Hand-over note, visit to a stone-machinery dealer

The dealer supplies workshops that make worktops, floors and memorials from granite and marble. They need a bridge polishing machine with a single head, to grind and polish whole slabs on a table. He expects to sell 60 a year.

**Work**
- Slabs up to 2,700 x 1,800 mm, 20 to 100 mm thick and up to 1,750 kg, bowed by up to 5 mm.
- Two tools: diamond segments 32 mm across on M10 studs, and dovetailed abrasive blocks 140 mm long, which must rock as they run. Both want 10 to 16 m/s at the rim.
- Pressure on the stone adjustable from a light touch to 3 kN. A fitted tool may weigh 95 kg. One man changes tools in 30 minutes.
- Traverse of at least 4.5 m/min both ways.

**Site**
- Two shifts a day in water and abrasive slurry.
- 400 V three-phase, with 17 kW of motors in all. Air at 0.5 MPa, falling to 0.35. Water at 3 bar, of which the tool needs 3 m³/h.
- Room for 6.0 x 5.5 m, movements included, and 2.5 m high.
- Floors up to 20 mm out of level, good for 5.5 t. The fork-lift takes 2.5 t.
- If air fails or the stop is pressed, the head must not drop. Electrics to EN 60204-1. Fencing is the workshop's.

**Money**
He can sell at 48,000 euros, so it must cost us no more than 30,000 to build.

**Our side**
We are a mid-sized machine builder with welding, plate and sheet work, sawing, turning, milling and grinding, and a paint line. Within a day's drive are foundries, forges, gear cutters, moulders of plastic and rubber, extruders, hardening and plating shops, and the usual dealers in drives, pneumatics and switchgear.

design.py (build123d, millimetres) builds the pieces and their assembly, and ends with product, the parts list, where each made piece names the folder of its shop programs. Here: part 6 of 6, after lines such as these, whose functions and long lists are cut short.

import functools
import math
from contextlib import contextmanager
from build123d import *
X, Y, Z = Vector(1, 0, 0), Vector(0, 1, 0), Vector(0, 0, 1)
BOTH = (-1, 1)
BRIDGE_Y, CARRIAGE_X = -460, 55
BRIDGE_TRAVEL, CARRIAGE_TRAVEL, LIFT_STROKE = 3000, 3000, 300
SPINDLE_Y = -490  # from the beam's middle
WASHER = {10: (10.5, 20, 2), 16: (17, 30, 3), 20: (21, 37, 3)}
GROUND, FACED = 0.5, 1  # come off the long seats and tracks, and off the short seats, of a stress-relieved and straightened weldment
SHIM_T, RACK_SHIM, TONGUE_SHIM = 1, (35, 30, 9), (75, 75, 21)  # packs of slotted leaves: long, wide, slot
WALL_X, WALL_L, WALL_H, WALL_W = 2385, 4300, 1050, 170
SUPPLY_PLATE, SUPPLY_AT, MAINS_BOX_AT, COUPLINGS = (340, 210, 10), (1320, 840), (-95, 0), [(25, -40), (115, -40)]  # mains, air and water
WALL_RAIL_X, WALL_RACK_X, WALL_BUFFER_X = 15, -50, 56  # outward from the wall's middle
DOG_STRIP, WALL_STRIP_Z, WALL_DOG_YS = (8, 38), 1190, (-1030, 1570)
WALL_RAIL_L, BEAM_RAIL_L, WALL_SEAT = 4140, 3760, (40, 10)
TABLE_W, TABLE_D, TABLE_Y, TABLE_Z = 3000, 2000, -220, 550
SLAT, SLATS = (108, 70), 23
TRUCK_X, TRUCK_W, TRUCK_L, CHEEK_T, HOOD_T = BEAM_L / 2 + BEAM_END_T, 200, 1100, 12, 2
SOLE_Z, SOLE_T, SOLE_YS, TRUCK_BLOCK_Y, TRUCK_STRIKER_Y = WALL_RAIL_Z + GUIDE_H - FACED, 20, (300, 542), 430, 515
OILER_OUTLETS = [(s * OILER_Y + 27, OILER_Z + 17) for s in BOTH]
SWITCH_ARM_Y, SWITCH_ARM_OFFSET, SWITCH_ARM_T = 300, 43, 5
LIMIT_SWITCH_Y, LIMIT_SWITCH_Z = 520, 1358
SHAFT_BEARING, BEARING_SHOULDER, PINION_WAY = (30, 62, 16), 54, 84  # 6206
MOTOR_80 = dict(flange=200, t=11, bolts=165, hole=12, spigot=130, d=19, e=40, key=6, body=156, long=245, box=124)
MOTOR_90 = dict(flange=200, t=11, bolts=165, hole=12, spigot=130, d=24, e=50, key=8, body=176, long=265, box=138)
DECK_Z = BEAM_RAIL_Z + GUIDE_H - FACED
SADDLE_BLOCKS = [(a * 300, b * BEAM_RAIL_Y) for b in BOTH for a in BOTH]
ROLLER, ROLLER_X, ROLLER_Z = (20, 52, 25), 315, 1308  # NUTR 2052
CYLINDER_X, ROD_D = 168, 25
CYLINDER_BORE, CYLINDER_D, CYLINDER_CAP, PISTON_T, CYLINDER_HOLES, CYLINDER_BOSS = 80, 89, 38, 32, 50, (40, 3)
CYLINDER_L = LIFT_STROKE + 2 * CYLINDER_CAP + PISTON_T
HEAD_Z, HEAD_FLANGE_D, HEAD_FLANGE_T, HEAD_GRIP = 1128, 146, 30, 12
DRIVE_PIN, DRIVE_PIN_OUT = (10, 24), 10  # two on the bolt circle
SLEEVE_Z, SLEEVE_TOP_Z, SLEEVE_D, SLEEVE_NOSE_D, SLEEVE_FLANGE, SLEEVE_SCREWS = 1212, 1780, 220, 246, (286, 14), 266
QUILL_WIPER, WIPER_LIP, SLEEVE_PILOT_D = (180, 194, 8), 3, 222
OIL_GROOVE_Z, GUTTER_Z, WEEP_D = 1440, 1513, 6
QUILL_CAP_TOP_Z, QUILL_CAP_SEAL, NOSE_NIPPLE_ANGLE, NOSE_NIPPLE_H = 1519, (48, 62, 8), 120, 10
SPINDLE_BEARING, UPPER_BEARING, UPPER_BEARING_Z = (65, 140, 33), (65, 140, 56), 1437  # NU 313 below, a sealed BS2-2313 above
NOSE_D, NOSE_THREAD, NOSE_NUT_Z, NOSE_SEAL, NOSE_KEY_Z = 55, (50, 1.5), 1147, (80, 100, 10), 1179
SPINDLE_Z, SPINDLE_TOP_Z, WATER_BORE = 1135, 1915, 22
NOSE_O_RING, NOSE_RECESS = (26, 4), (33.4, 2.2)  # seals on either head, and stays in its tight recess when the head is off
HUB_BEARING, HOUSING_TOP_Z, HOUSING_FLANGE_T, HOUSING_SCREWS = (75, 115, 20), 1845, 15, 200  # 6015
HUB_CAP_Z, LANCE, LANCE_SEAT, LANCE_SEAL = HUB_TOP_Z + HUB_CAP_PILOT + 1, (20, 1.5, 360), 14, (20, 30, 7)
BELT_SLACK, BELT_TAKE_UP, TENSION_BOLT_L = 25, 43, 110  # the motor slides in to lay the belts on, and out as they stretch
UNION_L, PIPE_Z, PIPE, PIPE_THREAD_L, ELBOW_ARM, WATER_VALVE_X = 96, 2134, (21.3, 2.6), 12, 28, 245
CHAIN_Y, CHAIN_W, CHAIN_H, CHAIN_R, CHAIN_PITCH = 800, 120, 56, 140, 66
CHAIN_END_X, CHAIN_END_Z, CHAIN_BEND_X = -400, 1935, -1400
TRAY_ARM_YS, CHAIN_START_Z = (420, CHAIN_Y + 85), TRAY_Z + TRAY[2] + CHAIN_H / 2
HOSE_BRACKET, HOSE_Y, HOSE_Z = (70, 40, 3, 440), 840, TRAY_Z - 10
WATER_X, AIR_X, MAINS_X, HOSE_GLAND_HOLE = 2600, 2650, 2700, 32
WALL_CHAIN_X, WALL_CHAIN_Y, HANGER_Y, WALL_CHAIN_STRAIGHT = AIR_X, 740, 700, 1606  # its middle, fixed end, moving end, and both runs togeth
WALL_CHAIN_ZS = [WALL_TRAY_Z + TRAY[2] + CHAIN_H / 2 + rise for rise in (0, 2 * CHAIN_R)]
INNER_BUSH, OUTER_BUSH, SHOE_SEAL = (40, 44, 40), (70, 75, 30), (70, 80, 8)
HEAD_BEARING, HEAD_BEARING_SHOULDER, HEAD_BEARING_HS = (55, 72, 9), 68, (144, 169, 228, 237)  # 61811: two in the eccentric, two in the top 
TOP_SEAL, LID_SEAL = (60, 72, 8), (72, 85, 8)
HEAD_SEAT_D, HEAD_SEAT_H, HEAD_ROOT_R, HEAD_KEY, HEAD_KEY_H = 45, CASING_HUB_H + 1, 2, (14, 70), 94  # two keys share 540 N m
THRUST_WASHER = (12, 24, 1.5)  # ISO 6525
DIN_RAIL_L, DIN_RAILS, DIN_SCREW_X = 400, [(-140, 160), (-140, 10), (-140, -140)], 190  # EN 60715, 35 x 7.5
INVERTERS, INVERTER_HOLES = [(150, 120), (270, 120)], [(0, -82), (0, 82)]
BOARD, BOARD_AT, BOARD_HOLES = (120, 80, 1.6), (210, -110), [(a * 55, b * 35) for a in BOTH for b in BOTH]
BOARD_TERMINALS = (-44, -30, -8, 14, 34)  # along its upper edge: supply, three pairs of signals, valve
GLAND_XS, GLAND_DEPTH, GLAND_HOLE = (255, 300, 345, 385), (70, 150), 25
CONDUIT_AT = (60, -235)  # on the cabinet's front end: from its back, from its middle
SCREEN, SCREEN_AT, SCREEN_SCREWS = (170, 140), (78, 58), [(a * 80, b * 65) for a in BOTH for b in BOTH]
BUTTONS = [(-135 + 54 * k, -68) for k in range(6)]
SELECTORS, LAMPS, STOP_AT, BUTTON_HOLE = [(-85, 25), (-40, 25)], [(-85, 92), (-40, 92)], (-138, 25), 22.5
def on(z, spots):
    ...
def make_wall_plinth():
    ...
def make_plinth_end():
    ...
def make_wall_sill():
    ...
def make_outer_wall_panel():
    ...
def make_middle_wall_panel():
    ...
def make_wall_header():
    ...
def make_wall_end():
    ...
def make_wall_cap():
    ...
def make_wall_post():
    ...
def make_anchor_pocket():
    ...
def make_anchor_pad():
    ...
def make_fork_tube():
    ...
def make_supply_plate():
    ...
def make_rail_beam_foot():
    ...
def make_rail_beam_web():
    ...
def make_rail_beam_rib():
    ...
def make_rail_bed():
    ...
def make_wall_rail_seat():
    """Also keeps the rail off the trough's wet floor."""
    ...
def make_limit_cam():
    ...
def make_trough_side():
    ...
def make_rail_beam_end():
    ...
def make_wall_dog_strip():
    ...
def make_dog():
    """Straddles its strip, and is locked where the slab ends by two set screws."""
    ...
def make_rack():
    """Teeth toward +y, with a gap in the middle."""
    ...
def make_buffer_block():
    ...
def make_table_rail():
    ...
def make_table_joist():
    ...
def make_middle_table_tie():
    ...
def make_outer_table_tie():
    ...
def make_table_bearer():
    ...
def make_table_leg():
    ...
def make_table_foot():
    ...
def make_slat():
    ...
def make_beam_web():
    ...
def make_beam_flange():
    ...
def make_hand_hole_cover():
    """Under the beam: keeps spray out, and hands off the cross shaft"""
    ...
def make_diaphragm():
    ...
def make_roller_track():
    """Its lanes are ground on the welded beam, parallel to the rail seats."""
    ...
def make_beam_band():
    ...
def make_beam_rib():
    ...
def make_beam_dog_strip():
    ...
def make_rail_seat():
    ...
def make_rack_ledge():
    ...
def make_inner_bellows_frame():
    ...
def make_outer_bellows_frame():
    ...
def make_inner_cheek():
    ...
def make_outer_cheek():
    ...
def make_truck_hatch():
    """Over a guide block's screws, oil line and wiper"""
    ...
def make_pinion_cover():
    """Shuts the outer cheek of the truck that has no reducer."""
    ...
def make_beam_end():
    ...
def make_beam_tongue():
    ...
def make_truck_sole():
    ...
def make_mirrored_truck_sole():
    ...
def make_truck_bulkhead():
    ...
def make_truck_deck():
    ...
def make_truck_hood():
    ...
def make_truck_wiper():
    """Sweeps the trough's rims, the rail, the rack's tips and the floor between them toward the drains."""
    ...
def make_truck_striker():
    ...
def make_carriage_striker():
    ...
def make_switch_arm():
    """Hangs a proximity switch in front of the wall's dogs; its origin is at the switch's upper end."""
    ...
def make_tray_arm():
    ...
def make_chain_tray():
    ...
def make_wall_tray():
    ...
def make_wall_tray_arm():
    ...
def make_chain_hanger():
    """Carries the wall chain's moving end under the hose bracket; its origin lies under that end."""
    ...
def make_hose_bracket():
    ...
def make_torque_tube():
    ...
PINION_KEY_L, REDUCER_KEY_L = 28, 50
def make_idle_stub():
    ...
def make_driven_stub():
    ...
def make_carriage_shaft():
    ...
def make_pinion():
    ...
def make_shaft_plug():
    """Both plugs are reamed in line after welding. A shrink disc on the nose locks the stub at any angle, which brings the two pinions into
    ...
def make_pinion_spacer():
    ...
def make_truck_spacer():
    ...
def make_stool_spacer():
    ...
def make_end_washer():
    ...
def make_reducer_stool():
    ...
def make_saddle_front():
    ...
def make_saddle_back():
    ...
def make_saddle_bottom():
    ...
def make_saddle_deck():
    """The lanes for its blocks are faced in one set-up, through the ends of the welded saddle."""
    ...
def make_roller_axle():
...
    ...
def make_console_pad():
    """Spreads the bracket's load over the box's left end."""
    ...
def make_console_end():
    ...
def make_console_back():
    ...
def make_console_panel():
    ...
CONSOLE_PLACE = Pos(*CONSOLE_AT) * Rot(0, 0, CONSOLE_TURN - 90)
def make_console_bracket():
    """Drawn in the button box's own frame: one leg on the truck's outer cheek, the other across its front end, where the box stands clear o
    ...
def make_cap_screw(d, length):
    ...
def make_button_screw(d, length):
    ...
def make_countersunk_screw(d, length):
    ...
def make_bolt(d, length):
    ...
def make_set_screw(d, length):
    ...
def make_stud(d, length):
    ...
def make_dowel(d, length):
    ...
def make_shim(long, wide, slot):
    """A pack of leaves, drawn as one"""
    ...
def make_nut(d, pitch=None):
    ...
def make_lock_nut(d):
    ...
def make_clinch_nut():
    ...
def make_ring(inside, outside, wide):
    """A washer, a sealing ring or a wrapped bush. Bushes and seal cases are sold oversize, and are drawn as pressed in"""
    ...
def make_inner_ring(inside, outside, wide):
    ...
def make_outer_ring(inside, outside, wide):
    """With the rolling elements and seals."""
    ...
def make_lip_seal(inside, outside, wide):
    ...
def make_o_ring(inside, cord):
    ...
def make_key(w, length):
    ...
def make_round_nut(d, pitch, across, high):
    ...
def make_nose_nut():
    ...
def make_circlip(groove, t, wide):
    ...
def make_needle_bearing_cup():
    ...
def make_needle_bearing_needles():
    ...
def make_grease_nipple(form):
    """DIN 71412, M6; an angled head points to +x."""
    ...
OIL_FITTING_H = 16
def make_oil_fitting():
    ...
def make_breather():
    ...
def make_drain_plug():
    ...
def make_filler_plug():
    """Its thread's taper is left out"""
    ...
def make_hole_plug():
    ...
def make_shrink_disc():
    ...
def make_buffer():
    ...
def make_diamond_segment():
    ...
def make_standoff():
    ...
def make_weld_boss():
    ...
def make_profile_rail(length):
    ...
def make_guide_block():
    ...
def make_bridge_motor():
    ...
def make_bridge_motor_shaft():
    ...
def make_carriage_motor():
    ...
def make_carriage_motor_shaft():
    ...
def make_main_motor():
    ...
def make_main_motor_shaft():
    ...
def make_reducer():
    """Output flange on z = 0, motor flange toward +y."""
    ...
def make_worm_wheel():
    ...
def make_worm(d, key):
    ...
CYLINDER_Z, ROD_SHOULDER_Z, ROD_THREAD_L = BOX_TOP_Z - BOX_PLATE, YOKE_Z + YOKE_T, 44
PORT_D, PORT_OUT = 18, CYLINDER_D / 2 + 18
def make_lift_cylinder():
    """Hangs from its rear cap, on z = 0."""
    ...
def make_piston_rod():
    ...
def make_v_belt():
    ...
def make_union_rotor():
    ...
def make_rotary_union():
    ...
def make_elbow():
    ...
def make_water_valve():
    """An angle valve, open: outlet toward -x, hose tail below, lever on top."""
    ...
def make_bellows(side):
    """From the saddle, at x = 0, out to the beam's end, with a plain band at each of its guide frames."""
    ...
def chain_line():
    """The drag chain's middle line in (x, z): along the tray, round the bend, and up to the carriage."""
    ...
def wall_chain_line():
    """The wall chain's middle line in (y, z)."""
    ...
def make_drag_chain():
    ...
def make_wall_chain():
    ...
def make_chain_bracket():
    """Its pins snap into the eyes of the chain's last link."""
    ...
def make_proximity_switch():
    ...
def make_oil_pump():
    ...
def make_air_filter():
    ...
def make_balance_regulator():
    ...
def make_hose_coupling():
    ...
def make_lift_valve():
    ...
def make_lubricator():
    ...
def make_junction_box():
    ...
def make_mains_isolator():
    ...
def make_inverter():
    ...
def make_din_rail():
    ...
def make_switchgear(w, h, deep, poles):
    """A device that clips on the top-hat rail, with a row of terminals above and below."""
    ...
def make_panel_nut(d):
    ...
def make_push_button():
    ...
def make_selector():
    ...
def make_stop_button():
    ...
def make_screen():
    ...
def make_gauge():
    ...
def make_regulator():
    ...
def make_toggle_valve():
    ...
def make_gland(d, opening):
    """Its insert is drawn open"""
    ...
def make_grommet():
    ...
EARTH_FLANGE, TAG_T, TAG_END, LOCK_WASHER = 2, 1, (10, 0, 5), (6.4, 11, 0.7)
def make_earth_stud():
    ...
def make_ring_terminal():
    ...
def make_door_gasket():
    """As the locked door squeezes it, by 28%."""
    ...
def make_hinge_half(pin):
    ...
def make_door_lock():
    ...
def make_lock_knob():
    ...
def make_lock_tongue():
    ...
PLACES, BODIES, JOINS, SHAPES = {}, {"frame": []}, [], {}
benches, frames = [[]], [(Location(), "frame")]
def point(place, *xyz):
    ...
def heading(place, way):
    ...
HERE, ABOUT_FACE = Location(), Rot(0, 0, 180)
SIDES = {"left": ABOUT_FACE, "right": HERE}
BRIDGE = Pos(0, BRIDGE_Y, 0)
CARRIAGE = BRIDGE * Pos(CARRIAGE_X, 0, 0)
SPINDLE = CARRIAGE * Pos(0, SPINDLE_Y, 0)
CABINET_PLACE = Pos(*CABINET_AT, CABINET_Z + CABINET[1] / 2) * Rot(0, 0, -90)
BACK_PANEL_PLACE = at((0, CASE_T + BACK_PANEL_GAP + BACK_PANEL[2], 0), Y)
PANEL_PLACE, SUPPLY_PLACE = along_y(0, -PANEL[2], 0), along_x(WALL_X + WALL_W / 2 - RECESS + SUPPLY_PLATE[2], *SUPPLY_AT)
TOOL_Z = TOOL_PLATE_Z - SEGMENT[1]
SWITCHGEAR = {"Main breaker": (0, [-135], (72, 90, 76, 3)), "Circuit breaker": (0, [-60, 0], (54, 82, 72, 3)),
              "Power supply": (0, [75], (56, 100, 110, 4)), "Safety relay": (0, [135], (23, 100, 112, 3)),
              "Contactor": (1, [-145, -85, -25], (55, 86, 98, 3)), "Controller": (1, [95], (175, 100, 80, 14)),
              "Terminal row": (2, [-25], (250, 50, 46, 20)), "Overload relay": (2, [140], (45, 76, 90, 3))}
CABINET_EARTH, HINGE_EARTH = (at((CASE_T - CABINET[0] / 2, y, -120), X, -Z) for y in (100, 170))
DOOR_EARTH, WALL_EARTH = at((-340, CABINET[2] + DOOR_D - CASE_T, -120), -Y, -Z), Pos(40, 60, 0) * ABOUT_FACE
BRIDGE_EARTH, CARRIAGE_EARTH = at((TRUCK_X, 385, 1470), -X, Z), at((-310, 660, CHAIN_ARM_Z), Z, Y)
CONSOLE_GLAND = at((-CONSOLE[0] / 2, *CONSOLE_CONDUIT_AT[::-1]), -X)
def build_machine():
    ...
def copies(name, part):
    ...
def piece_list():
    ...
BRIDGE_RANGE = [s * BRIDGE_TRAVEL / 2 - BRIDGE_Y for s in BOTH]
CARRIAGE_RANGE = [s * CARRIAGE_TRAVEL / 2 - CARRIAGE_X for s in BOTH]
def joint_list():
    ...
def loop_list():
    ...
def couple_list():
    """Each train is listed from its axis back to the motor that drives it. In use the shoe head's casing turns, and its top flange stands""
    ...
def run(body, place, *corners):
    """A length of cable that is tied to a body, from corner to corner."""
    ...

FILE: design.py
def cable(d, *runs, finish="black rubber"):
    """Rounds each corner to four diameters' radius, or to what its legs leave."""
    corners = [corner for one in runs for corner in one]
    legs = [b - a for (_, a), (_, b) in zip(corners, corners[1:])]
    stations = [(*corners[0], legs[0])]
    for k, ((body, corner), before, after) in enumerate(zip(corners[1:], legs, legs[1:])):
        room = min(before.length * (0.48 if k else 0.96), after.length * (0.48 if k < len(legs) - 2 else 0.96))
        reach = min(room, max(d, 4 * d * math.tan(math.radians(before.get_angle(after)) / 2)))
        stations += [(body, corner - before.normalized() * reach, before), (body, corner + after.normalized() * reach, after)]
    stations.append((*corners[-1], legs[-1]))
    return {"d": d, "finish": finish, "through": [station(*one) for one in stations]}


def station(body, where, way):
    return [body, point(HERE, *where), heading(HERE, way.normalized())]


def spliced(first, between, last):
    return {**first, "through": first["through"] + between + last["through"]}


def on_bridge(*corners):
    return run("bridge", BRIDGE, *corners)


def on_carriage(*corners):
    return run("carriage", CARRIAGE, *corners)


def in_cabinet(*corners):
    return run("bridge", BRIDGE * CABINET_PLACE * BACK_PANEL_PLACE, *corners)


NEAR, FAR, CONDUIT_H = (y - BACK_PANEL_PLACE.position.Y for y in (*GLAND_DEPTH, CONDUIT_AT[0]))  # the glands, from the back panel


def through_chain(d, lane, before, after, layer=0, **look):
    """Along the tray and through the drag chain, so far behind its middle and toward the bend's inside. In the chain's upper run it is one free span"""
    y, line, count = CHAIN_Y + lane, chain_line(), 22
    links = [(line @ (k / count) - Z.cross(line % (k / count)) * layer, line % (k / count)) for k in range(2, count // 2 + 2)]
    inside = [station("bridge", Vector(p.X, y + BRIDGE_Y, p.Y), Vector(t.X, 0, t.Y)) for p, t in links]
    tray = on_bridge((TRUCK_X - 80, y, CHAIN_START_Z + layer), (CHAIN_END_X, y, CHAIN_START_Z + layer))
    return spliced(cable(d, *before, tray, **look), inside, cable(d, on_carriage((CHAIN_END_X, y, CHAIN_END_Z - layer), *after)))


def off_wall_chain(gland_x):
    """The corners from the wall chain's moving end to below a gland of the hose bracket."""
    x, z = (gland_x + WALL_CHAIN_X) / 2, WALL_CHAIN_ZS[1]
    return (x, HANGER_Y, z), (x, HOSE_Y, z), (gland_x, HOSE_Y, HOSE_Z - 75)


def through_wall_chain(outlet, drop, onward):
    """From the supply plate, in a drip loop, into the wall chain. In the chain's upper run it is one free span"""
    start, x, low = (SUPPLY_PLACE * Pos(*outlet)).position, onward["through"][0][1][0], WALL_CHAIN_ZS[0]
    line, count = wall_chain_line(), 22
    feed = run("frame", HERE, start, start - Z * drop, (x, WALL_CHAIN_Y + 300, start.Z - drop), (x, WALL_CHAIN_Y + 160, low), (x, WALL_CHAIN_Y, low))
    links = [(line @ (k / count), line % (k / count)) for k in range(2, count - 4)]
    inside = [station("frame", Vector(x, p.X, p.Y), Vector(0, t.X, t.Y)) for p, t in links]
    return spliced(cable(onward["d"], feed, finish=onward["finish"]), inside, onward)


def through_conduit(d, before, after):
    """From the cabinet to a device of the button box; all such cores lie in one conduit."""
    gland = BRIDGE * CONSOLE_PLACE * CONSOLE_GLAND
    return cable(d, in_cabinet(*before, (-350, CONDUIT_AT[1], CONDUIT_H)), on_bridge((2360, -420, 1726)), run("bridge", gland, (0, 0, 60), (0, 0, -70)),
                 run("bridge", BRIDGE * CONSOLE_PLACE * PANEL_PLACE, *after))


def power_cables():
    mains = cable(18, on_bridge(*off_wall_chain(MAINS_X), (MAINS_X, HOSE_Y, 1560), (2450, 470, 1560), (2450, 380, 1560), (2450, 320, 1620)),
                  in_cabinet((255, -225, FAR), (-270, -225, FAR), (-270, -159, 90), (-270, -159, 33)))
    return [
        through_wall_chain((MAINS_BOX_AT[0] - 38, -80, 50), 100, mains),
        through_chain(18, -30, [in_cabinet((-120, -165, 22), (-120, -222, 22), (255, -222, NEAR)),
                                on_bridge((2370, 320, 1620), (2330, 390, 1555), (2330, 770, 1530))],
                      [(-150, 770, 1935), (-150, 770, 1790), (-150, 720, 1630), (-87, 720, 1630)]),
        through_chain(10, -15, [in_cabinet((150, 46, 100), (150, -20, 100), (300, -20, NEAR)), on_bridge((2370, 365, 1600), (2360, 430, 1550), (2360, 785, 1530))],
                      [(-330, 785, 1935), (-255, 785, 1970), (-255, 520, 1970), (-255, 400, 1868), (-255, 257, 1868)]),
        cable(10, in_cabinet((270, 46, 120), (270, -50, 120), (300, -120, FAR)), on_bridge((2450, 365, 1605), (2600, 365, 1605), (2600, 365, 1520), (2600, 268, 1520))),
    ]


def signal_cables():
    switch_x, switch_z = TRUCK_X - SWITCH_ARM_OFFSET + 12, WALL_STRIP_Z + 38
    limit_x = TRUCK_X + TRUCK_W + 18

    def over_deck(x):
        return [(x - 140, 300, 1640), (x - 140, 300, 1735), (x - 140, 235, 1735), (x, 235, 1735)]

    return [
        through_chain(10, -4, [in_cabinet((235, -145, 18), (235, -195, 18), (345, -195, NEAR)), on_bridge((2370, 410, 1600), (2385, 470, 1550), (2385, 796, 1530))],
                      [(-350, 796, 1935), (-290, 796, 1990), (-290, 470, 1990), (-300, 470, 1720), (-320, 330, 1720), (-320, 330, 1640)]),
        cable(5, in_cabinet((-20, -40, 40), (-20, -62, 40), (345, -62, FAR + 5)), on_bridge((2455, 410, 1620), (2601, 460, 1560), (2601, 460, 1408), (2601, 417, 1408))),
        cable(5, in_cabinet((205, -145, 18), (205, -180, 18), (350, -180, FAR - 2)),
              on_bridge((2448, 415, 1630), (2420, 440, 1625), (2275, 440, 1625), (2275, 340, 1500), (2275, 340, 1275), (switch_x, 300, 1255), (switch_x, 300, switch_z))),
        cable(5, in_cabinet((190, -145, 18), (190, -186, 18), (340, -186, FAR - 2)),
              on_bridge((2448, 405, 1626), (2420, 432, 1618), (2267, 432, 1618), (2267, 333, 1500), (2267, 333, 1290), (2258, 260, 1280), (2245, 250, 1226),
                        (2245, -250, 1226), (2256, -258, 1265), (switch_x, -300, 1265), (switch_x, -300, switch_z))),
        # The button box: the screen and the selectors to the PLC, and the stop button's two channels and the reset button to the safety relay
        through_conduit(14, [(-60, 60, 40), (-60, 100, CONDUIT_H), (-350, 100, CONDUIT_H)], [(*SCREEN_AT, -100), (*SCREEN_AT, -36)]),
        through_conduit(4, [(-10, 210, CONDUIT_H), (-10, 232, CONDUIT_H), (-350, 232, CONDUIT_H)], [(*STOP_AT, -78), (*STOP_AT, -45)]),
        # The carriage's encoder and limit switches, from the junction box to the PLC
        through_chain(9, 0, [in_cabinet((-35, -40, 40), (-35, -80, 40), (60, -80, NEAR), (385, -80, NEAR)), on_bridge((2370, 450, 1585), (2372, 800, 1570))],
                      [(-360, 800, 1921), (-275, 800, 1985), (-275, 480, 1985), (-280, 480, 1710), (-280, 330, 1710), (-280, 330, 1640)], layer=14),
        *[cable(4, on_carriage((-335 + 10 * s, 340, 1480), (-335 + 10 * s, 340, 1378), (s * 428, 340, 1378), (s * 428, 340, 1440), (s * 428, 277.5, 1440))) for s in BOTH],
        # The bridge's limit switches, to the PLC
        *[cable(4, in_cabinet((-55 + 4 * s, -40, 48), (-55 + 4 * s, -70 + 3 * s, 48), (385 + 3 * s, -70 + 3 * s, FAR)),
                on_bridge((2450, 450 + 3 * s, 1600), (limit_x, 450 + 3 * s, 1550), (limit_x, s * LIMIT_SWITCH_Y, 1550), (limit_x, s * LIMIT_SWITCH_Y, LIMIT_SWITCH_Z))) for s in BOTH],
        cable(5, on_carriage((-345, 345, 1640), (-345, 345, 1700), (-355, 430, 1700), (-355, 430, 1868), (-355, 397, 1868))),
        cable(5, on_carriage((-300, 325, 1480), (-300, 325, 1390), (330, 325, 1390), (330, 355, 1450), (330, 355, 1600), (330, 329, 1600))),
        cable(5, on_carriage((-280, 300, 1480), (-280, 300, 1390), (255, 300, 1390), (255, 300, 1420))),
        cable(8, on_carriage(*over_deck(-160), (-160, -265, 1735), (-262, -330, 1735), (-275, -350, 1560), (-370, -310, 1420), (-428, -330, 1440), (-428, -277.5, 1440))),
        cable(8, on_carriage(*over_deck(-130), (-130, -270, 1735), (-100, -345, 1735), (200, -345, 1735), (320, -315, 1660), (400, -290, 1540), (428, -265, 1490), (428, -265, 1452.5))),
        cable(4, on_carriage(*over_deck(-150), (-150, -310, 1735), (-150, -310, 1637), (-CYLINDER_X, -380, 1637), (-CYLINDER_X, -436, 1637))),
    ]

def cabinet_wiring():
    def pole(name, k, x, side):
        """A terminal above (side 1) or below a device."""
        rail, xs, (_, high, _, _) = SWITCHGEAR[name]
        return DIN_RAILS[rail][0] + xs[k] + x, DIN_RAILS[rail][1] + side * high / 2

    def loom(d, z, start, end, *lanes):
        """lanes: the y, x, y of its runs on the way."""
        corners = [start]
        for k, lane in enumerate(lanes):
            corners.append((lane, corners[-1][1]) if k % 2 else (corners[-1][0], lane))
        return cable(d, in_cabinet(*on(z, [*corners, *[(end[0], y) for y in lanes[-1:]], end])))

    board = lambda x: (BOARD_AT[0] + x, BOARD_AT[1] + BOARD[1] / 2 - 5)
    return [
        loom(10, 22, pole("Terminal row", 0, -115, 1), pole("Main breaker", 0, 10, 1), -80, -345, 240),
        loom(10, 22, pole("Main breaker", 0, -20, -1), pole("Contactor", 0, -10, 1)),
        loom(7, 22, pole("Contactor", 0, 10, 1), pole("Contactor", 1, 10, 1), 82),
        loom(7, 22, pole("Contactor", 1, 10, -1), pole("Contactor", 2, 10, -1), -64),
        loom(10, 36, pole("Contactor", 0, 20, -1), pole("Overload relay", 0, 0, 1), -76),
        loom(10, 22, pole("Overload relay", 0, 0, -1), pole("Terminal row", 0, 110, -1), -200),
        loom(10, 22, pole("Contactor", 1, -10, -1), pole("Terminal row", 0, -70, 1)),
        loom(5, 22, pole("Main breaker", 0, 20, -1), pole("Circuit breaker", 0, -10, -1), 94),
        loom(5, 22, pole("Circuit breaker", 0, 8, -1), pole("Circuit breaker", 1, -10, -1), 94),
        loom(5, 22, pole("Circuit breaker", 1, 10, 1), pole("Power supply", 0, -15, 1), 232),
        *[loom(6, 50 - 8 * k, pole("Circuit breaker", k, -10, 1), (x, y + 74), 245) for k, (x, y) in enumerate(INVERTERS)],
        loom(4, 22, pole("Power supply", 0, -15, -1), pole("Controller", 0, -35, 1)),
        loom(4, 22, pole("Power supply", 0, 15, -1), pole("Safety relay", 0, -5, -1), 92),
        loom(4, 30, pole("Safety relay", 0, 5, -1), pole("Contactor", 2, 0, 1), 76),
        loom(4, 18, pole("Power supply", 0, 15, 1), board(BOARD_TERMINALS[0]), 232, 60, -56),
        loom(4, 18, pole("Safety relay", 0, 0, 1), board(BOARD_TERMINALS[-1]), 226, 75, -25),
        *[loom(3, 18, pole("Controller", 0, 45 + 10 * k, -1), board(x), -62 + 5 * k) for k, x in enumerate(BOARD_TERMINALS[1:-1])],
        # The safety relay: safe torque off to each inverter, its state to the PLC, and the contactors' feedback loop
        *[loom(4, 56 + 8 * k, pole("Safety relay", 0, 8, -1), (x - 30, y - 74), 85, 85, 20) for k, (x, y) in enumerate(INVERTERS)],
        loom(3, 40, pole("Safety relay", 0, -5, -1), pole("Controller", 0, 35, 1)),
        loom(3, 58, pole("Contactor", 0, 20, 1), pole("Safety relay", 0, -8, -1), 90),
        # The PLC: run, direction and speed to each inverter, the coils of the three contactors, the overload's contact, and up and down to the board
        *[loom(5, 40 + 7 * k, pole("Controller", 0, 65, 1), (x - 15, y - 74), 85, 70, 15) for k, (x, y) in enumerate(INVERTERS)],
        *[loom(3, 38 + 5 * k, pole("Controller", 0, -55 - 6 * k, 1), pole("Contactor", k, -20, 1), 80) for k in range(3)],
        loom(3, 45, pole("Overload relay", 0, 12, 1), pole("Controller", 0, 57, -1)),
        *[loom(3, 22, pole("Controller", 0, 35 + 3 * s, -1), board(BOARD_TERMINALS[-1] + 5 * s), -57 + 3 * s) for s in BOTH],
    ]


def earth_wires():
    def tag(body, place, straight=125):
        x, y, z = TAG_END
        return run(body, place, TAG_END, (x + straight, y, z))

    def from_row(x, y, gland):
        return in_cabinet((x, -165, 10), (x, y, 10), (gland - 40, y, 10), (gland, y, NEAR - 7))

    cabinet, look = BRIDGE * CABINET_PLACE, {"finish": "green plastic"}
    return [
        cable(4, tag("bridge", cabinet * CABINET_EARTH), in_cabinet((385, -255, 22), (-165, -255, 22), (-165, -165, 22)), **look),
        cable(4, tag("bridge", cabinet * HINGE_EARTH), tag("door", cabinet * DOOR_EARTH)[::-1], **look),
        cable(4, tag("frame", SUPPLY_PLACE * WALL_EARTH, 65), **look),
        cable(4, from_row(-140, -208, 300), on_bridge((2363, 365, 1610)), tag("bridge", BRIDGE * BRIDGE_EARTH)[::-1], **look),
        through_chain(4, 4, [from_row(-152, -214, 345), on_bridge((2363, 410, 1610), (2372, 470, 1562), (2372, 804, 1545))],
                      [(-345, 804, 1935), (-310, 804, 1912), (CARRIAGE_EARTH * Pos(*TAG_END)).position], **look),
    ]


def console_wiring():
    """The conduit's cores go from one device to the next."""
    spots = [STOP_AT, SELECTORS[0], *LAMPS, SELECTORS[1], *BUTTONS]
    ends = [*on(-45, spots), (SCREEN_AT[0] + 55, SCREEN_AT[1], -36)]
    return [cable(3, run("bridge", BRIDGE * CONSOLE_PLACE * PANEL_PLACE, (x0 + 4, y0, z0), (x0 + 4, y0, -65), (x1 - 4, y1, -65), (x1 - 4, y1, z1)))
            for (x0, y0, z0), (x1, y1, z1) in zip(ends, ends[1:])]


def hoses():
    air, grey = {"finish": "blue plastic"}, {"finish": "light grey plastic"}
    gap_x, port_x, port_end = (SLEEVE_D / 2 + CYLINDER_X - CYLINDER_D / 2) / 2, CYLINDER_X - PORT_D / 2, SPINDLE_Y + PORT_OUT
    port_y, cap_z, rod_z = port_end - PORT_D / 2, CYLINDER_Z - CYLINDER_CAP / 2, CYLINDER_Z - CYLINDER_L + CYLINDER_CAP / 2
    lines = [
        through_wall_chain((COUPLINGS[0][0], COUPLINGS[0][1] - 44, 80), 130,
                           through_chain(10, 12, [on_bridge(*off_wall_chain(AIR_X), (AIR_X, HOSE_Y, 1565), (2440, 812, 1550))],
                                         [(-100, 812, 1921), (395, 812, 1600), (395, 305, 1600), (353, 305, 1600)], layer=14, **air)),
        # Water: a 3/4 inch hose, 19 x 25
        through_wall_chain((COUPLINGS[1][0], COUPLINGS[1][1] - 44, 80), 160,
                           through_chain(25, 26.5, [on_bridge(*off_wall_chain(WATER_X), (WATER_X, HOSE_Y, 1530), (2420, 826.5, 1530))],
                                         [(205, 826.5, 1935), (205, -330, 1985), (275, -490, 1985), (275, -490, PIPE_Z - 45)], **grey)),
        # Filter to valve; valve to the rod sides, which lift
        cable(8, on_carriage((307, 305, 1600), (255, 298, 1600), (255, 298, 1554)), **air),
        cable(8, on_carriage((262, 309, 1535), (262, 345, 1535), (247, 345, 1728), (247, -255, 1728), (156, -310, 1748), (156, -310, 1480),
                             (CYLINDER_X, port_y, 1400), (CYLINDER_X, port_y, rod_z + PORT_D / 2)), **air),
        # The balance regulator feeds the valve's exhaust for the rod sides: at 2 bar they carry the quill and head, and the tool presses with 0 to 4 kN
        cable(6, on_carriage((330, 315, 1620), (330, 315, 1648)), **air),
        cable(8, on_carriage((307, 286, 1668), (267, 286, 1668), (267, 286, 1554)), **air),
        # The check valves' pilot leaves the toggle valve at full pressure, ahead of the regulator
        cable(4, on_carriage((-56.5, -672, 1473), (-gap_x, -672, 1473), (-gap_x, -672, rod_z), (-gap_x, port_y, rod_z), (-port_x, port_y, rod_z)), **air),
        cable(4, on_carriage((-CYLINDER_X, port_y, rod_z + PORT_D / 2), (-CYLINDER_X, port_y, 1355), (-CYLINDER_X, -345, 1355), (135, -345, 1355),
                             (135, port_y, rod_z), (port_x, port_y, rod_z)), **air),
        # The oil pump's line to the quill
        cable(4, on_carriage((-305, -320, 1670), (-245, -320, 1670), (-245, -320, 1745), (-144, -316, 1745), (-144, -316, OIL_GROOVE_Z), (0, -316, OIL_GROOVE_Z),
                             (0, SPINDLE_Y + SLEEVE_D / 2 + OIL_FITTING_H, OIL_GROOVE_Z)), finish="white plastic"),
        # Valve to the cap sides, which press, through the toggle valve and the regulator. With the toggle off, the check valves keep the head up.
        cable(6, on_carriage((247, 309, 1535), (247, 345, 1535), (235, 345, 1728), (235, -245, 1728), (144, -310, 1745), (144, -310, 1560),
                             (gap_x, -400, 1473), (gap_x, -655, 1473), (20, -676, 1473), (-47.5, -676, 1473)), **air),
        cable(6, on_carriage((-52, -666, 1473), (-52, -615, 1473), (0, -615, 1451), (0, -642, 1451)), **air),
        cable(6, on_carriage((-13.5, -655, 1451), (-gap_x, -655, 1451), (-gap_x, -425, 1451), (-gap_x, -425, 1600), (-gap_x, port_y, cap_z), (-port_x, port_y, cap_z)), **air),
        # The gauge's line, and the links between the cylinders
        cable(4, on_carriage((0, -650, 1464.5), (0, -650, 1523), (0, -672, 1523)), **air),
        *[cable(d, on_carriage((-CYLINDER_X, port_end, z), (-CYLINDER_X, -360, z), (CYLINDER_X, -360, z), (CYLINDER_X, port_end, z)), **air)
          for d, z in ((8, rod_z), (6, cap_z))],
    ]
    for k, (x, y) in enumerate(SADDLE_BLOCKS):
        lane, z = -285 + 6 * k, 1732 + 5 * k
        lines.append(cable(4, on_carriage((-305, -290 - 6 * k, 1670), (lane, -290 - 6 * k, 1670), (lane, -290 - 6 * k, z), (lane, -240, z),
                                          *[(x, -240, z)] * (x > 0), *[(-170, -240, z), (-170, y, z)] * (x < 0 < y), (x, y, z), (x, y, DECK_Z + FACED)), finish="white plastic"))
    for turn in SIDES.values():
        for s, (y, z) in zip(BOTH, OILER_OUTLETS):
            port = (WALL_X + WALL_RAIL_X, s * TRUCK_BLOCK_Y)
            lines.append(cable(4, run("bridge", BRIDGE * turn, (TRUCK_X, y, z), (TRUCK_X + 40, y, z), (*port, z + 15), (*port, SOLE_Z + FACED)), finish="white plastic"))
    return lines


def show_list():
    down = TOOL_Z - TABLE_Z - 20
    stages = [({"carriage": -900, "bridge": 0}, 0.8), ({"lift": down}, 0.8), ({"carriage": 1100}, 1.4), ({"bridge": 750}, 0.6),
              ({"carriage": -900}, 1.4), ({"bridge": 1520}, 0.6), ({"lift": 0, "carriage": 0}, 0.9), ({"bridge": 0}, 0.9)]
    return [{"move": {**move, "spindle": 360 * k}, "seconds": seconds} for k, (move, seconds) in enumerate(stages, 1)]


if __name__ == "__main__":
    build_machine()
    assembly = Compound(children=[
        *copies("Wall cap", make_wall_cap()),  # Wall cap
        *copies("Wall header", make_wall_header()),  # Wall header
        *copies("Middle wall panel", make_middle_wall_panel()),  # Middle wall panel
        *copies("Outer wall panel", make_outer_wall_panel()),  # Outer wall panel
        *copies("Wall plinth", make_wall_plinth()),  # Wall plinth
        *copies("Plinth end", make_plinth_end()),  # Plinth end
        *copies("Wall sill", make_wall_sill()),  # Wall sill
        *copies("Wall post", make_wall_post()),  # Wall post
        *copies("Anchor pocket", make_anchor_pocket()),  # Anchor pocket
        *copies("Anchor pad", make_anchor_pad()),  # Anchor pad
        *copies("Fork tube", make_fork_tube()),  # Fork tube
        *copies("Wall end", make_wall_end()),  # Wall end
        *copies("Rail beam web", make_rail_beam_web()),  # Rail beam web
        *copies("Rail beam foot", make_rail_beam_foot()),  # Rail beam foot
        *copies("Rail bed", make_rail_bed()),  # Rail bed
        *copies("Wall rail seat", make_wall_rail_seat()),  # Wall rail seat
        *copies("Limit cam", make_limit_cam()),  # Limit cam
        *copies("Rail beam rib", make_rail_beam_rib()),  # Rail beam rib
        *copies("Trough side", make_trough_side()),  # Trough side
        *copies("Rail beam end", make_rail_beam_end()),  # Rail beam end
        *copies("Buffer block", make_buffer_block()),  # Buffer block
        *copies("Buffer", make_buffer()),  # Buffer
        *copies("Rack", make_rack()),  # Rack
        *copies("Rack shim", make_shim(*RACK_SHIM)),  # Rack shim
        *copies("Wall rail", make_profile_rail(WALL_RAIL_L)),  # Wall rail
        *copies("Wall rail block", make_guide_block()),  # Wall rail block
        *copies("Supply plate", make_supply_plate()),  # Supply plate
        *copies("Wall tray arm", make_wall_tray_arm()),  # Wall tray arm
        *copies("Wall tray", make_wall_tray()),  # Wall tray
        *copies("Wall dog strip", make_wall_dog_strip()),  # Wall dog strip
        *copies("Dog", make_dog()),  # Dog
        *copies("Earth stud", make_earth_stud()),  # Earth stud
        *copies("Ring terminal", make_ring_terminal()),  # Ring terminal
        *copies("Lock washer", make_ring(*LOCK_WASHER)),  # Lock washer
        *copies("Mains isolator", make_mains_isolator()),  # Mains isolator
        *copies("Hose coupling", make_hose_coupling()),  # Hose coupling
        *copies("Beam flange", make_beam_flange()),  # Beam flange
        *copies("Diaphragm", make_diaphragm()),  # Diaphragm
        *copies("Beam web", make_beam_web()),  # Beam web
        *copies("Roller track", make_roller_track()),  # Roller track
        *copies("Beam band", make_beam_band()),  # Beam band
        *copies("Beam rib", make_beam_rib()),  # Beam rib
        *copies("Beam dog strip", make_beam_dog_strip()),  # Beam dog strip
        *copies("Rail seat", make_rail_seat()),  # Rail seat
        *copies("Rack ledge", make_rack_ledge()),  # Rack ledge
        *copies("Beam rail", make_profile_rail(BEAM_RAIL_L)),  # Beam rail
        *copies("Beam rail block", make_guide_block()),  # Beam rail block
        *copies("Saddle bottom", make_saddle_bottom()),  # Saddle bottom
        *copies("Saddle front", make_saddle_front()),  # Saddle front
        *copies("Saddle back", make_saddle_back()),  # Saddle back
        *copies("Saddle deck", make_saddle_deck()),  # Saddle deck
        *copies("Guard post", make_guard_post()),  # Guard post
        *copies("Floor post", make_floor_post()),  # Floor post
        *copies("Motor gusset", make_motor_gusset()),  # Motor gusset
        *copies("Chain arm", make_chain_arm()),  # Chain arm
        *copies("Box floor", make_box_floor()),  # Box floor
        *copies("Box side", make_box_side()),  # Box side
        *copies("Box front", make_box_front()),  # Box front
        *copies("Carriage striker", make_carriage_striker()),  # Carriage striker
        *copies("Roller axle", make_roller_axle()),  # Roller axle
        *copies("Roller inner ring", make_inner_ring(*ROLLER)),  # Roller inner ring
        *copies("Roller", make_outer_ring(*ROLLER)),  # Roller
        *copies("Roller cover", make_roller_cover()),  # Roller cover
        *copies("Torque tube", make_torque_tube()),  # Torque tube
        *copies("Shaft plug", make_shaft_plug()),  # Shaft plug
        *copies("Shrink disc", make_shrink_disc()),  # Shrink disc
        *copies("Idle stub", make_idle_stub()),  # Idle stub
        *copies("Driven stub", make_driven_stub()),  # Driven stub
        *copies("Inner cheek", make_inner_cheek()),  # Inner cheek
        *copies("Truck sole", make_truck_sole()),  # Truck sole
        *copies("Mirrored truck sole", make_mirrored_truck_sole()),  # Mirrored truck sole
        *copies("Truck bulkhead", make_truck_bulkhead()),  # Truck bulkhead
        *copies("Truck deck", make_truck_deck()),  # Truck deck
        *copies("Outer cheek", make_outer_cheek()),  # Outer cheek
        *copies("Beam end", make_beam_end()),  # Beam end
        *copies("Beam tongue", make_beam_tongue()),  # Beam tongue
        *copies("Tongue shim", make_shim(*TONGUE_SHIM)),  # Tongue shim
        *copies("Tray arm", make_tray_arm()),  # Tray arm
        *copies("Shaft bearing inner ring", make_inner_ring(*SHAFT_BEARING)),  # Shaft bearing inner ring
        *copies("Shaft bearing outer ring", make_outer_ring(*SHAFT_BEARING)),  # Shaft bearing outer ring
        *copies("Pinion spacer", make_pinion_spacer()),  # Pinion spacer
        *copies("Short key", make_key(8, PINION_KEY_L)),  # Short key
        *copies("Pinion", make_pinion()),  # Pinion
        *copies("End washer", make_end_washer()),  # End washer
        *copies("Switch arm", make_switch_arm()),  # Switch arm
        *copies("Hose bracket", make_hose_bracket()),  # Hose bracket
        *copies("Chain hanger", make_chain_hanger()),  # Chain hanger
        *copies("Console bracket", make_console_bracket()),  # Console bracket
        *copies("Truck spacer", make_truck_spacer()),  # Truck spacer
        *copies("Long key", make_key(8, REDUCER_KEY_L)),  # Long key
        *copies("Bridge reducer", make_reducer()),  # Bridge reducer
        *copies("Bridge worm wheel", make_worm_wheel()),  # Bridge worm wheel
        *copies("Bridge worm", make_worm(MOTOR_90["d"], MOTOR_90["key"])),  # Bridge worm
        *copies("Bridge motor", make_bridge_motor()),  # Bridge motor
        *copies("Bridge motor shaft", make_bridge_motor_shaft()),  # Bridge motor shaft
        *copies("Proximity switch", make_proximity_switch()),  # Proximity switch
        *copies("Limit switch", make_proximity_switch()),  # Limit switch
        *copies("Truck striker", make_truck_striker()),  # Truck striker
        *copies("Truck wiper", make_truck_wiper()),  # Truck wiper
        *copies("Truck hood", make_truck_hood()),  # Truck hood
        *copies("Truck hatch", make_truck_hatch()),  # Truck hatch
        *copies("Hand hole cover", make_hand_hole_cover()),  # Hand hole cover
        *copies("Lubricator", make_lubricator()),  # Lubricator
        *copies("Pinion cover", make_pinion_cover()),  # Pinion cover
        *copies("Left bellows", make_bellows(-1)),  # Left bellows
        *copies("Inner bellows frame", make_inner_bellows_frame()),  # Inner bellows frame
        *copies("Outer bellows frame", make_outer_bellows_frame()),  # Outer bellows frame
        *copies("Right bellows", make_bellows(1)),  # Right bellows
        *copies("Carriage shaft", make_carriage_shaft()),  # Carriage shaft
        *copies("Reducer stool", make_reducer_stool()),  # Reducer stool
        *copies("Stool spacer", make_stool_spacer()),  # Stool spacer
        *copies("Carriage reducer", make_reducer()),  # Carriage reducer
        *copies("Carriage worm wheel", make_worm_wheel()),  # Carriage worm wheel
        *copies("Carriage worm", make_worm(MOTOR_80["d"], MOTOR_80["key"])),  # Carriage worm
        *copies("Carriage motor", make_carriage_motor()),  # Carriage motor
        *copies("Carriage motor shaft", make_carriage_motor_shaft()),  # Carriage motor shaft
        *copies("Lift valve", make_lift_valve()),  # Lift valve
        *copies("Oil pump", make_oil_pump()),  # Oil pump
        *copies("Air filter", make_air_filter()),  # Air filter
        *copies("Balance regulator", make_balance_regulator()),  # Balance regulator
        *copies("Junction box", make_junction_box()),  # Junction box
        *copies("Switch bracket", make_switch_bracket()),  # Switch bracket
        *copies("Quill sleeve", make_quill_sleeve()),  # Quill sleeve
        *copies("Quill wiper", make_lip_seal(*QUILL_WIPER)),  # Quill wiper
        *copies("Box lid", make_box_lid()),  # Box lid
        *copies("Pipe post", make_pipe_post()),  # Pipe post
        *copies("Grommet", make_grommet()),  # Grommet
        *copies("Lift cylinder", make_lift_cylinder()),  # Lift cylinder
        *copies("Piston rod", make_piston_rod()),  # Piston rod
        *copies("Quill", make_quill()),  # Quill
        *copies("Quill cap", make_quill_cap()),  # Quill cap
        *copies("Quill cap seal", make_lip_seal(*QUILL_CAP_SEAL)),  # Quill cap seal
        *copies("Oil fitting", make_oil_fitting()),  # Oil fitting
        *copies("Grease nipple", make_grease_nipple("A")),  # Grease nipple
        *copies("Spindle", make_spindle()),  # Spindle
        *copies("Upper bearing inner ring", make_inner_ring(*UPPER_BEARING)),  # Upper bearing inner ring
        *copies("Upper bearing outer ring", make_outer_ring(*UPPER_BEARING)),  # Upper bearing outer ring
        *copies("Circlip", make_circlip(*CIRCLIP)),  # Circlip
        *copies("Upper spindle nut", make_round_nut(SPINDLE_BEARING[0], 2, 85, 12)),  # Upper spindle nut
        *copies("Lower bearing inner ring", make_inner_ring(*SPINDLE_BEARING)),  # Lower bearing inner ring
        *copies("Lower bearing outer ring", make_outer_ring(*SPINDLE_BEARING)),  # Lower bearing outer ring
        *copies("Nose ring", make_nose_ring()),  # Nose ring
        *copies("Nose seal", make_lip_seal(*NOSE_SEAL)),  # Nose seal
        *copies("Yoke", make_yoke()),  # Yoke
        *copies("Reaction lug", make_reaction_lug()),  # Reaction lug
        *copies("Spindle key", make_key(16, 50)),  # Spindle key
        *copies("Head flange", make_head_flange()),  # Head flange
        *copies("Drive pin", make_dowel(*DRIVE_PIN)),  # Drive pin
        *copies("Nose nut", make_nose_nut()),  # Nose nut
        *copies("Rod nut", make_nut(16, 1.5)),  # Rod nut
        *copies("Gauge plate", make_gauge_plate()),  # Gauge plate
        *copies("Gauge", make_gauge()),  # Gauge
        *copies("Regulator", make_regulator()),  # Regulator
        *copies("Toggle valve", make_toggle_valve()),  # Toggle valve
        *copies("Hub housing", make_hub_housing()),  # Hub housing
        *copies("Hub bearing inner ring", make_inner_ring(*HUB_BEARING)),  # Hub bearing inner ring
        *copies("Hub bearing outer ring", make_outer_ring(*HUB_BEARING)),  # Hub bearing outer ring
        *copies("Splined hub", make_splined_hub()),  # Splined hub
        *copies("Hub spacer", make_hub_spacer()),  # Hub spacer
        *copies("Guard floor", make_guard_floor()),  # Guard floor
        *copies("Hub key", make_key(*HUB_KEY)),  # Hub key
        *copies("Spindle pulley", make_spindle_pulley()),  # Spindle pulley
        *copies("Lance seal", make_lip_seal(*LANCE_SEAL)),  # Lance seal
        *copies("Lance circlip", make_circlip(*LANCE_CLIP)),  # Lance circlip
        *copies("Hub cap", make_hub_cap()),  # Hub cap
        *copies("Angled grease nipple", make_grease_nipple("C")),  # Angled grease nipple
        *copies("Breather", make_breather()),  # Breather
        *copies("Hole plug", make_hole_plug()),  # Hole plug
        *copies("Water lance", make_water_lance()),  # Water lance
        *copies("Rotary union", make_rotary_union()),  # Rotary union
        *copies("Union rotor", make_union_rotor()),  # Union rotor
        *copies("Motor plate", make_motor_plate()),  # Motor plate
        *copies("Main motor", make_main_motor()),  # Main motor
        *copies("Main motor shaft", make_main_motor_shaft()),  # Main motor shaft
        *copies("Motor pulley", make_motor_pulley()),  # Motor pulley
        *copies("Belt", make_v_belt()),  # Belt
        *copies("Guard top", make_guard_top()),  # Guard top
        *copies("Guard skirt", make_guard_skirt()),  # Guard skirt
        *copies("Guard back", make_guard_back()),  # Guard back
        *copies("Water riser", make_water_riser()),  # Water riser
        *copies("Elbow", make_elbow()),  # Elbow
        *copies("Water pipe", make_water_pipe()),  # Water pipe
        *copies("Water valve", make_water_valve()),  # Water valve
        *copies("Head seal", make_o_ring(*NOSE_O_RING)),  # Head seal
        *copies("Tool plate", make_tool_plate()),  # Tool plate
        *copies("Diamond segment", make_diamond_segment()),  # Diamond segment
        *copies("Cushion", make_cushion()),  # Cushion
        *copies("Flex sleeve", make_flex_sleeve()),  # Flex sleeve
        *copies("Clamp plate", make_clamp_plate()),  # Clamp plate
        *copies("Flex ring", make_flex_ring()),  # Flex ring
        *copies("Claw plate", make_claw_plate()),  # Claw plate
        *copies("Head cone", make_head_cone()),  # Head cone
        *copies("Chain tray", make_chain_tray()),  # Chain tray
        *copies("Chain bracket", make_chain_bracket()),  # Chain bracket
        *copies("Drag chain", make_drag_chain()),  # Drag chain
        *copies("Wall chain", make_wall_chain()),  # Wall chain
        *copies("Hose gland", make_gland(HOSE_GLAND_HOLE, 26)),  # Hose gland
        *copies("Gland", make_gland(GLAND_HOLE, 19)),  # Gland
        *copies("Cabinet base", make_cabinet_base()),  # Cabinet base
        *copies("Cabinet shell", make_cabinet_shell()),  # Cabinet shell
        *copies("Cabinet floor", make_cabinet_floor()),  # Cabinet floor
        *copies("Cabinet lip", make_cabinet_lip()),  # Cabinet lip
        *copies("Cabinet roof", make_cabinet_roof()),  # Cabinet roof
        *copies("Hinge pin half", make_hinge_half(True)),  # Hinge pin half
        *copies("Weld boss", make_weld_boss()),  # Weld boss
        *copies("Back panel", make_back_panel()),  # Back panel
        *copies("DIN rail", make_din_rail()),  # DIN rail
        *copies("Main breaker", make_switchgear(*SWITCHGEAR["Main breaker"][2])),  # Main breaker
        *copies("Circuit breaker", make_switchgear(*SWITCHGEAR["Circuit breaker"][2])),  # Circuit breaker
        *copies("Power supply", make_switchgear(*SWITCHGEAR["Power supply"][2])),  # Power supply
        *copies("Safety relay", make_switchgear(*SWITCHGEAR["Safety relay"][2])),  # Safety relay
        *copies("Contactor", make_switchgear(*SWITCHGEAR["Contactor"][2])),  # Contactor
        *copies("Controller", make_switchgear(*SWITCHGEAR["Controller"][2])),  # Controller
        *copies("Terminal row", make_switchgear(*SWITCHGEAR["Terminal row"][2])),  # Terminal row
        *copies("Overload relay", make_switchgear(*SWITCHGEAR["Overload relay"][2])),  # Overload relay
        *copies("Inverter", make_inverter()),  # Inverter
        *copies("Standoff", make_standoff()),  # Standoff
        *copies("Interface board", make_interface_board()),  # Interface board
        *copies("Cabinet door", make_cabinet_door()),  # Cabinet door
        *copies("Door edge", make_door_edge()),  # Door edge
        *copies("Hinge socket half", make_hinge_half(False)),  # Hinge socket half
        *copies("Door gasket", make_door_gasket()),  # Door gasket
        *copies("Door lock", make_door_lock()),  # Door lock
        *copies("Lock knob", make_lock_knob()),  # Lock knob
        *copies("Lock tongue", make_lock_tongue()),  # Lock tongue
        *copies("Console shell", make_console_shell()),  # Console shell
        *copies("Console pad", make_console_pad()),  # Console pad
        *copies("Console end", make_console_end()),  # Console end
        *copies("Console panel", make_console_panel()),  # Console panel
        *copies("Selector", make_selector()),  # Selector
        *copies("Push button", make_push_button()),  # Push button
        *copies("Signal lamp", make_push_button()),  # Signal lamp
        *copies("Stop button", make_stop_button()),  # Stop button
        *copies("Screen", make_screen()),  # Screen
        *copies("Console back", make_console_back()),  # Console back
        *copies("Middle table tie", make_middle_table_tie()),  # Middle table tie
        *copies("Table joist", make_table_joist()),  # Table joist
        *copies("Outer table tie", make_outer_table_tie()),  # Outer table tie
        *copies("Table rail", make_table_rail()),  # Table rail
        *copies("Table bearer", make_table_bearer()),  # Table bearer
        *copies("Table leg", make_table_leg()),  # Table leg
        *copies("Table foot", make_table_foot()),  # Table foot
        *copies("Slat", make_slat()),  # Slat
        *copies("Head casing", make_head_casing()),  # Head casing
        *copies("Drain ring", make_ring(*DRAIN_RING)),  # Drain ring
        *copies("Inner bush", make_ring(*INNER_BUSH)),  # Inner bush
        *copies("Outer bush", make_ring(*OUTER_BUSH)),  # Outer bush
        *copies("Thrust collar", make_thrust_collar()),  # Thrust collar
        *copies("Shoe shaft", make_shoe_shaft()),  # Shoe shaft
        *copies("Shoe seal", make_lip_seal(*SHOE_SEAL)),  # Shoe seal
        *copies("Rocker pin", make_rocker_pin()),  # Rocker pin
        *copies("Shoe arm", make_shoe_arm()),  # Shoe arm
        *copies("Idler crank", make_idler_crank()),  # Idler crank
        *copies("Orbit ring", make_orbit_ring()),  # Orbit ring
        *copies("Slipper", make_slipper()),  # Slipper
        *copies("Eccentric gear", make_eccentric_gear()),  # Eccentric gear
        *copies("Head bearing inner ring", make_inner_ring(*HEAD_BEARING)),  # Head bearing inner ring
        *copies("Head bearing outer ring", make_outer_ring(*HEAD_BEARING)),  # Head bearing outer ring
        *copies("Lower head spacer", make_lower_head_spacer()),  # Lower head spacer
        *copies("Middle head spacer", make_middle_head_spacer()),  # Middle head spacer
        *copies("Upper head spacer", make_upper_head_spacer()),  # Upper head spacer
        *copies("Head lid", make_head_lid()),  # Head lid
        *copies("Counterweight", make_counterweight()),  # Counterweight
        *copies("Lid seal", make_lip_seal(*LID_SEAL)),  # Lid seal
        *copies("Top seal", make_lip_seal(*TOP_SEAL)),  # Top seal
        *copies("Grease filler plug", make_filler_plug()),  # Grease filler plug
        *copies("Fixed gear", make_fixed_gear()),  # Fixed gear
        *copies("Planet pinion", make_planet_pinion()),  # Planet pinion
        *copies("Planet wheel", make_planet_wheel()),  # Planet wheel
        *copies("Planet bearing cup", make_needle_bearing_cup()),  # Planet bearing cup

        *copies("Planet bearing needles", make_needle_bearing_needles()),  # Planet bearing needles
        *copies("Thrust washer", make_ring(THRUST_WASHER[0] + 0.2, *THRUST_WASHER[1:])),  # Thrust washer
        *copies("Planet pin", make_planet_pin()),  # Planet pin
        *copies("Top flange", make_top_flange()),  # Top flange
        *copies("Reaction fork", make_reaction_fork()),  # Reaction fork
        *copies("Head shaft", make_head_shaft()),  # Head shaft
        *copies("Head key", make_key(*HEAD_KEY)),  # Head key
        *copies("Head cap", make_head_cap()),  # Head cap
        *copies("Head nut", make_round_nut(HEAD_SEAT_D, 1.5, 65, 10)),  # Head nut
        *copies("Arm bolt M8x35", make_bolt(8, 35)),  # Arm bolt M8x35
        *copies("Bolt M10x20", make_bolt(10, 20)),  # Bolt M10x20
        *copies("Bolt M10x25", make_bolt(10, 25)),  # Bolt M10x25
        *copies("Bolt M10x35", make_bolt(10, 35)),  # Bolt M10x35
        *copies("Bolt M10x80", make_bolt(10, 80)),  # Bolt M10x80
        *copies("Bolt M10x110", make_bolt(10, TENSION_BOLT_L)),  # Bolt M10x110
        *copies("Bolt M16x35", make_bolt(16, 35)),  # Bolt M16x35
        *copies("Bolt M20x35", make_bolt(20, 35)),  # Bolt M20x35
        *copies("Bolt M8x45", make_bolt(8, 45)),  # Bolt M8x45
        *copies("Button screw M4x10", make_button_screw(4, 10)),  # Button screw M4x10
        *copies("Button screw M4x6", make_button_screw(4, 6)),  # Button screw M4x6
        *copies("Button screw M5x10", make_button_screw(5, 10)),  # Button screw M5x10
        *copies("Button screw M5x16", make_button_screw(5, 16)),  # Button screw M5x16
        *copies("Button screw M5x25", make_button_screw(5, 25)),  # Button screw M5x25
        *copies("Button screw M6x10", make_button_screw(6, 10)),  # Button screw M6x10
        *copies("Button screw M8x16", make_button_screw(8, 16)),  # Button screw M8x16
        *copies("Cap screw M10x35", make_cap_screw(10, 35)),  # Cap screw M10x35
        *copies("Cap screw M3x6", make_cap_screw(3, 6)),  # Cap screw M3x6
        *copies("Cap screw M3x8", make_cap_screw(3, 8)),  # Cap screw M3x8
        *copies("Cap screw M4x25", make_cap_screw(4, 25)),  # Cap screw M4x25
        *copies("Cap screw M5x12", make_cap_screw(5, 12)),  # Cap screw M5x12
        *copies("Cap screw M6x12", make_cap_screw(6, 12)),  # Cap screw M6x12
        *copies("Cap screw M6x16", make_cap_screw(6, 16)),  # Cap screw M6x16
        *copies("Cap screw M6x25", make_cap_screw(6, 25)),  # Cap screw M6x25
        *copies("Cap screw M6x50", make_cap_screw(6, 50)),  # Cap screw M6x50
        *copies("Cap screw M8x25", make_cap_screw(8, 25)),  # Cap screw M8x25
        *copies("Cap screw M8x30", make_cap_screw(8, 30)),  # Cap screw M8x30
        *copies("Cap screw M8x40", make_cap_screw(8, 40)),  # Cap screw M8x40
        *copies("Cap screw M8x55", make_cap_screw(8, 55)),  # Cap screw M8x55
        *copies("Clinch nut M4", make_clinch_nut()),  # Clinch nut M4
        *copies("Countersunk screw M6x45", make_countersunk_screw(6, 45)),  # Countersunk screw M6x45
        *copies("Countersunk screw M6x80", make_countersunk_screw(6, 80)),  # Countersunk screw M6x80
        *copies("Countersunk screw M8x25", make_countersunk_screw(8, 25)),  # Countersunk screw M8x25
        *copies("Countersunk screw M8x55", make_countersunk_screw(8, 55)),  # Countersunk screw M8x55
        *copies("Drain plug", make_drain_plug()),  # Drain plug
        *copies("Lock nut M10", make_lock_nut(10)),  # Lock nut M10
        *copies("Lock nut M6", make_lock_nut(6)),  # Lock nut M6
        *copies("Nut M10", make_nut(10)),  # Nut M10
        *copies("Nut M20", make_nut(20)),  # Nut M20
        *copies("Nut M4", make_nut(4)),  # Nut M4
        *copies("Nut M6", make_nut(6)),  # Nut M6
        *copies("Nut M8", make_nut(8)),  # Nut M8
        *copies("Painted bolt M8x30", make_bolt(8, 30)),  # Painted bolt M8x30
        *copies("Panel nut M12", make_panel_nut(12)),  # Panel nut M12
        *copies("Panel nut M22", make_panel_nut(22)),  # Panel nut M22
        *copies("Panel nut M25", make_panel_nut(25)),  # Panel nut M25
        *copies("Panel nut M30", make_panel_nut(30)),  # Panel nut M30
        *copies("Panel nut M32", make_panel_nut(32)),  # Panel nut M32
        *copies("Panel nut M52", make_panel_nut(52)),  # Panel nut M52
        *copies("Set screw M4x16", make_set_screw(4, 16)),  # Set screw M4x16
        *copies("Set screw M8x12", make_set_screw(8, 12)),  # Set screw M8x12
        *copies("Stud M20x105", make_stud(20, 105)),  # Stud M20x105
        *copies("Washer M10", make_ring(*WASHER[10])),  # Washer M10
        *copies("Washer M16", make_ring(*WASHER[16])),  # Washer M16
        *copies("Washer M20", make_ring(*WASHER[20])),  # Washer M20
    ])
    product = {
        "name": "Bridge stone polishing machine",
        "yearly": 60,
        "pieces": piece_list(),
        "bodies": BODIES,
        # Welds are MAG fillets, stitched on sheet and strips; the lance is TIG-welded tight. Screws, studs and rocker pins without a lock nut take
        # threadlocker; pipe threads and the shoe head's lid take sealant, and that head is filled with fluid grease through its filler plug
        "joins": JOINS,
        "joints": joint_list(),
        "couples": couple_list(),
        "loops": loop_list(),
        "stops": [{"joint": "bridge", "at": BRIDGE_RANGE[0], "between": ["Truck striker-3", "Buffer-3"]},
                  {"joint": "bridge", "at": BRIDGE_RANGE[1], "between": ["Truck striker-4", "Buffer-4"]},
                  {"joint": "carriage", "at": CARRIAGE_RANGE[0], "between": ["Carriage striker-1", "Buffer-5"]},
                  {"joint": "carriage", "at": CARRIAGE_RANGE[1], "between": ["Carriage striker-1", "Buffer-6"]},
                  {"joint": "lift", "at": 0, "between": ["Piston rod-1", "Lift cylinder-1"]},
                  {"joint": "lift", "at": LIFT_STROKE, "between": ["Piston rod-1", "Lift cylinder-1"]}],
        "slings": [["Left bellows-1", "bridge", "carriage"], ["Right bellows-1", "bridge", "carriage"], ["Drag chain-1", "bridge", "carriage"],
                   ["Wall chain-1", "frame", "bridge"]],
        # Travel: the reducers' rated torque on a 72 pinion, and the inverters' limit. Spindle: 98 N m through 2.5 : 1.
        # Lift: both cylinders' rod sides at 5 and 6 bar, though only one is named
        "drives": [{"joint": "bridge", "by": ["Bridge motor-1", "Bridge motor shaft-1"], "rated": 5000, "peak": 7500, "speed": 89},
                   {"joint": "carriage", "by": ["Carriage motor-1", "Carriage motor shaft-1"], "rated": 4500, "peak": 5500, "speed": 105},
                   {"joint": "lift", "by": ["Lift cylinder-1", "Piston rod-1"], "rated": 4500, "peak": 5400, "speed": 60},
                   {"joint": "spindle", "by": ["Main motor-1", "Main motor shaft-1"], "rated": 245, "peak": 540, "speed": 3500}],
        "tools": [{"on": "Head flange-1", "at": point(SPINDLE, 0, 0, HEAD_Z), "payload_kg": 95}],
        # Supply rails
        #   400 V 3~, 36 A: mains through the isolator on the wall, the wall chain and the 40 A main breaker to the star-delta contactors and, by 6 A breakers, the two inverters
        #   24 V, 5 A: the rail power supply, for PLC, safety relay, interface board, screen, sensors, valve and contactor coils
        #   earth: the mains cable's core, to the right wall's stud and the terminal row; from there to each motor, and to studs on cabinet, door, bridge and carriage
        # Loads
        #   main motor, 29 A: contactors, and the overload relay in its winding's 17 A; 7 x 4 mm2 through the drag chain
        #   main motor's brake: its rectifier lies across U1 and V1 in the motor's terminal box, live only while the line contactor is closed
        #   carriage motor, 1.9 A: inverter 1; screened 4 x 1.5 mm2 through the drag chain
        #   bridge motor, 2.7 A: inverter 2; screened 4 x 1.5 mm2
        #   carriage proximity switches, reed switch, pressure switch, lift valve: junction box; 18 x 0.5 mm2 through the drag chain to the interface board
        #   carriage encoder and limit switches: junction box; screened 12 x 0.25 mm2 through the drag chain to the PLC's counter 1 and inputs
        #   bridge encoder and limit switches: their own leads to the PLC's counter 2 and inputs; its proximity switches: to the interface board
        #   the proximity switches reverse an axis at its settable dogs; the limit switches home it, and stop it at the fixed cams
        #   button box: conduit; both channels of its emergency stop end on the safety relay, which takes the 24 V from the contactors' coils,
        #   from both inverters' safe torque off and from the lift valve; the cylinders' check valves then hold the head where it is
        "cables": power_cables() + signal_cables() + cabinet_wiring() + earth_wires() + console_wiring() + hoses(),
        "order": benches[0],
        "show": show_list(),
        "carries": [{"on": [f"Slat-{k}" for k in range(1, SLATS + 1)], "newtons": 17500}],
        "stands": False,
        "mounted": [*[f"Anchor pad-{k}" for k in range(1, 9)], *[f"Table foot-{k}" for k in range(1, 5)]],  # anchors and grout are left out
        "spec": {"grams": 4_600_000, "volts": 400, "watts": 17_000,
                 "flows": [{"of": "water", "bar": 3, "bore": 12, "in": point(SPINDLE, WATER_VALVE_X + 30, 0, PIPE_Z - 40), "out": point(SPINDLE, 0, 0, SPINDLE_Z + 5)}]},
    }
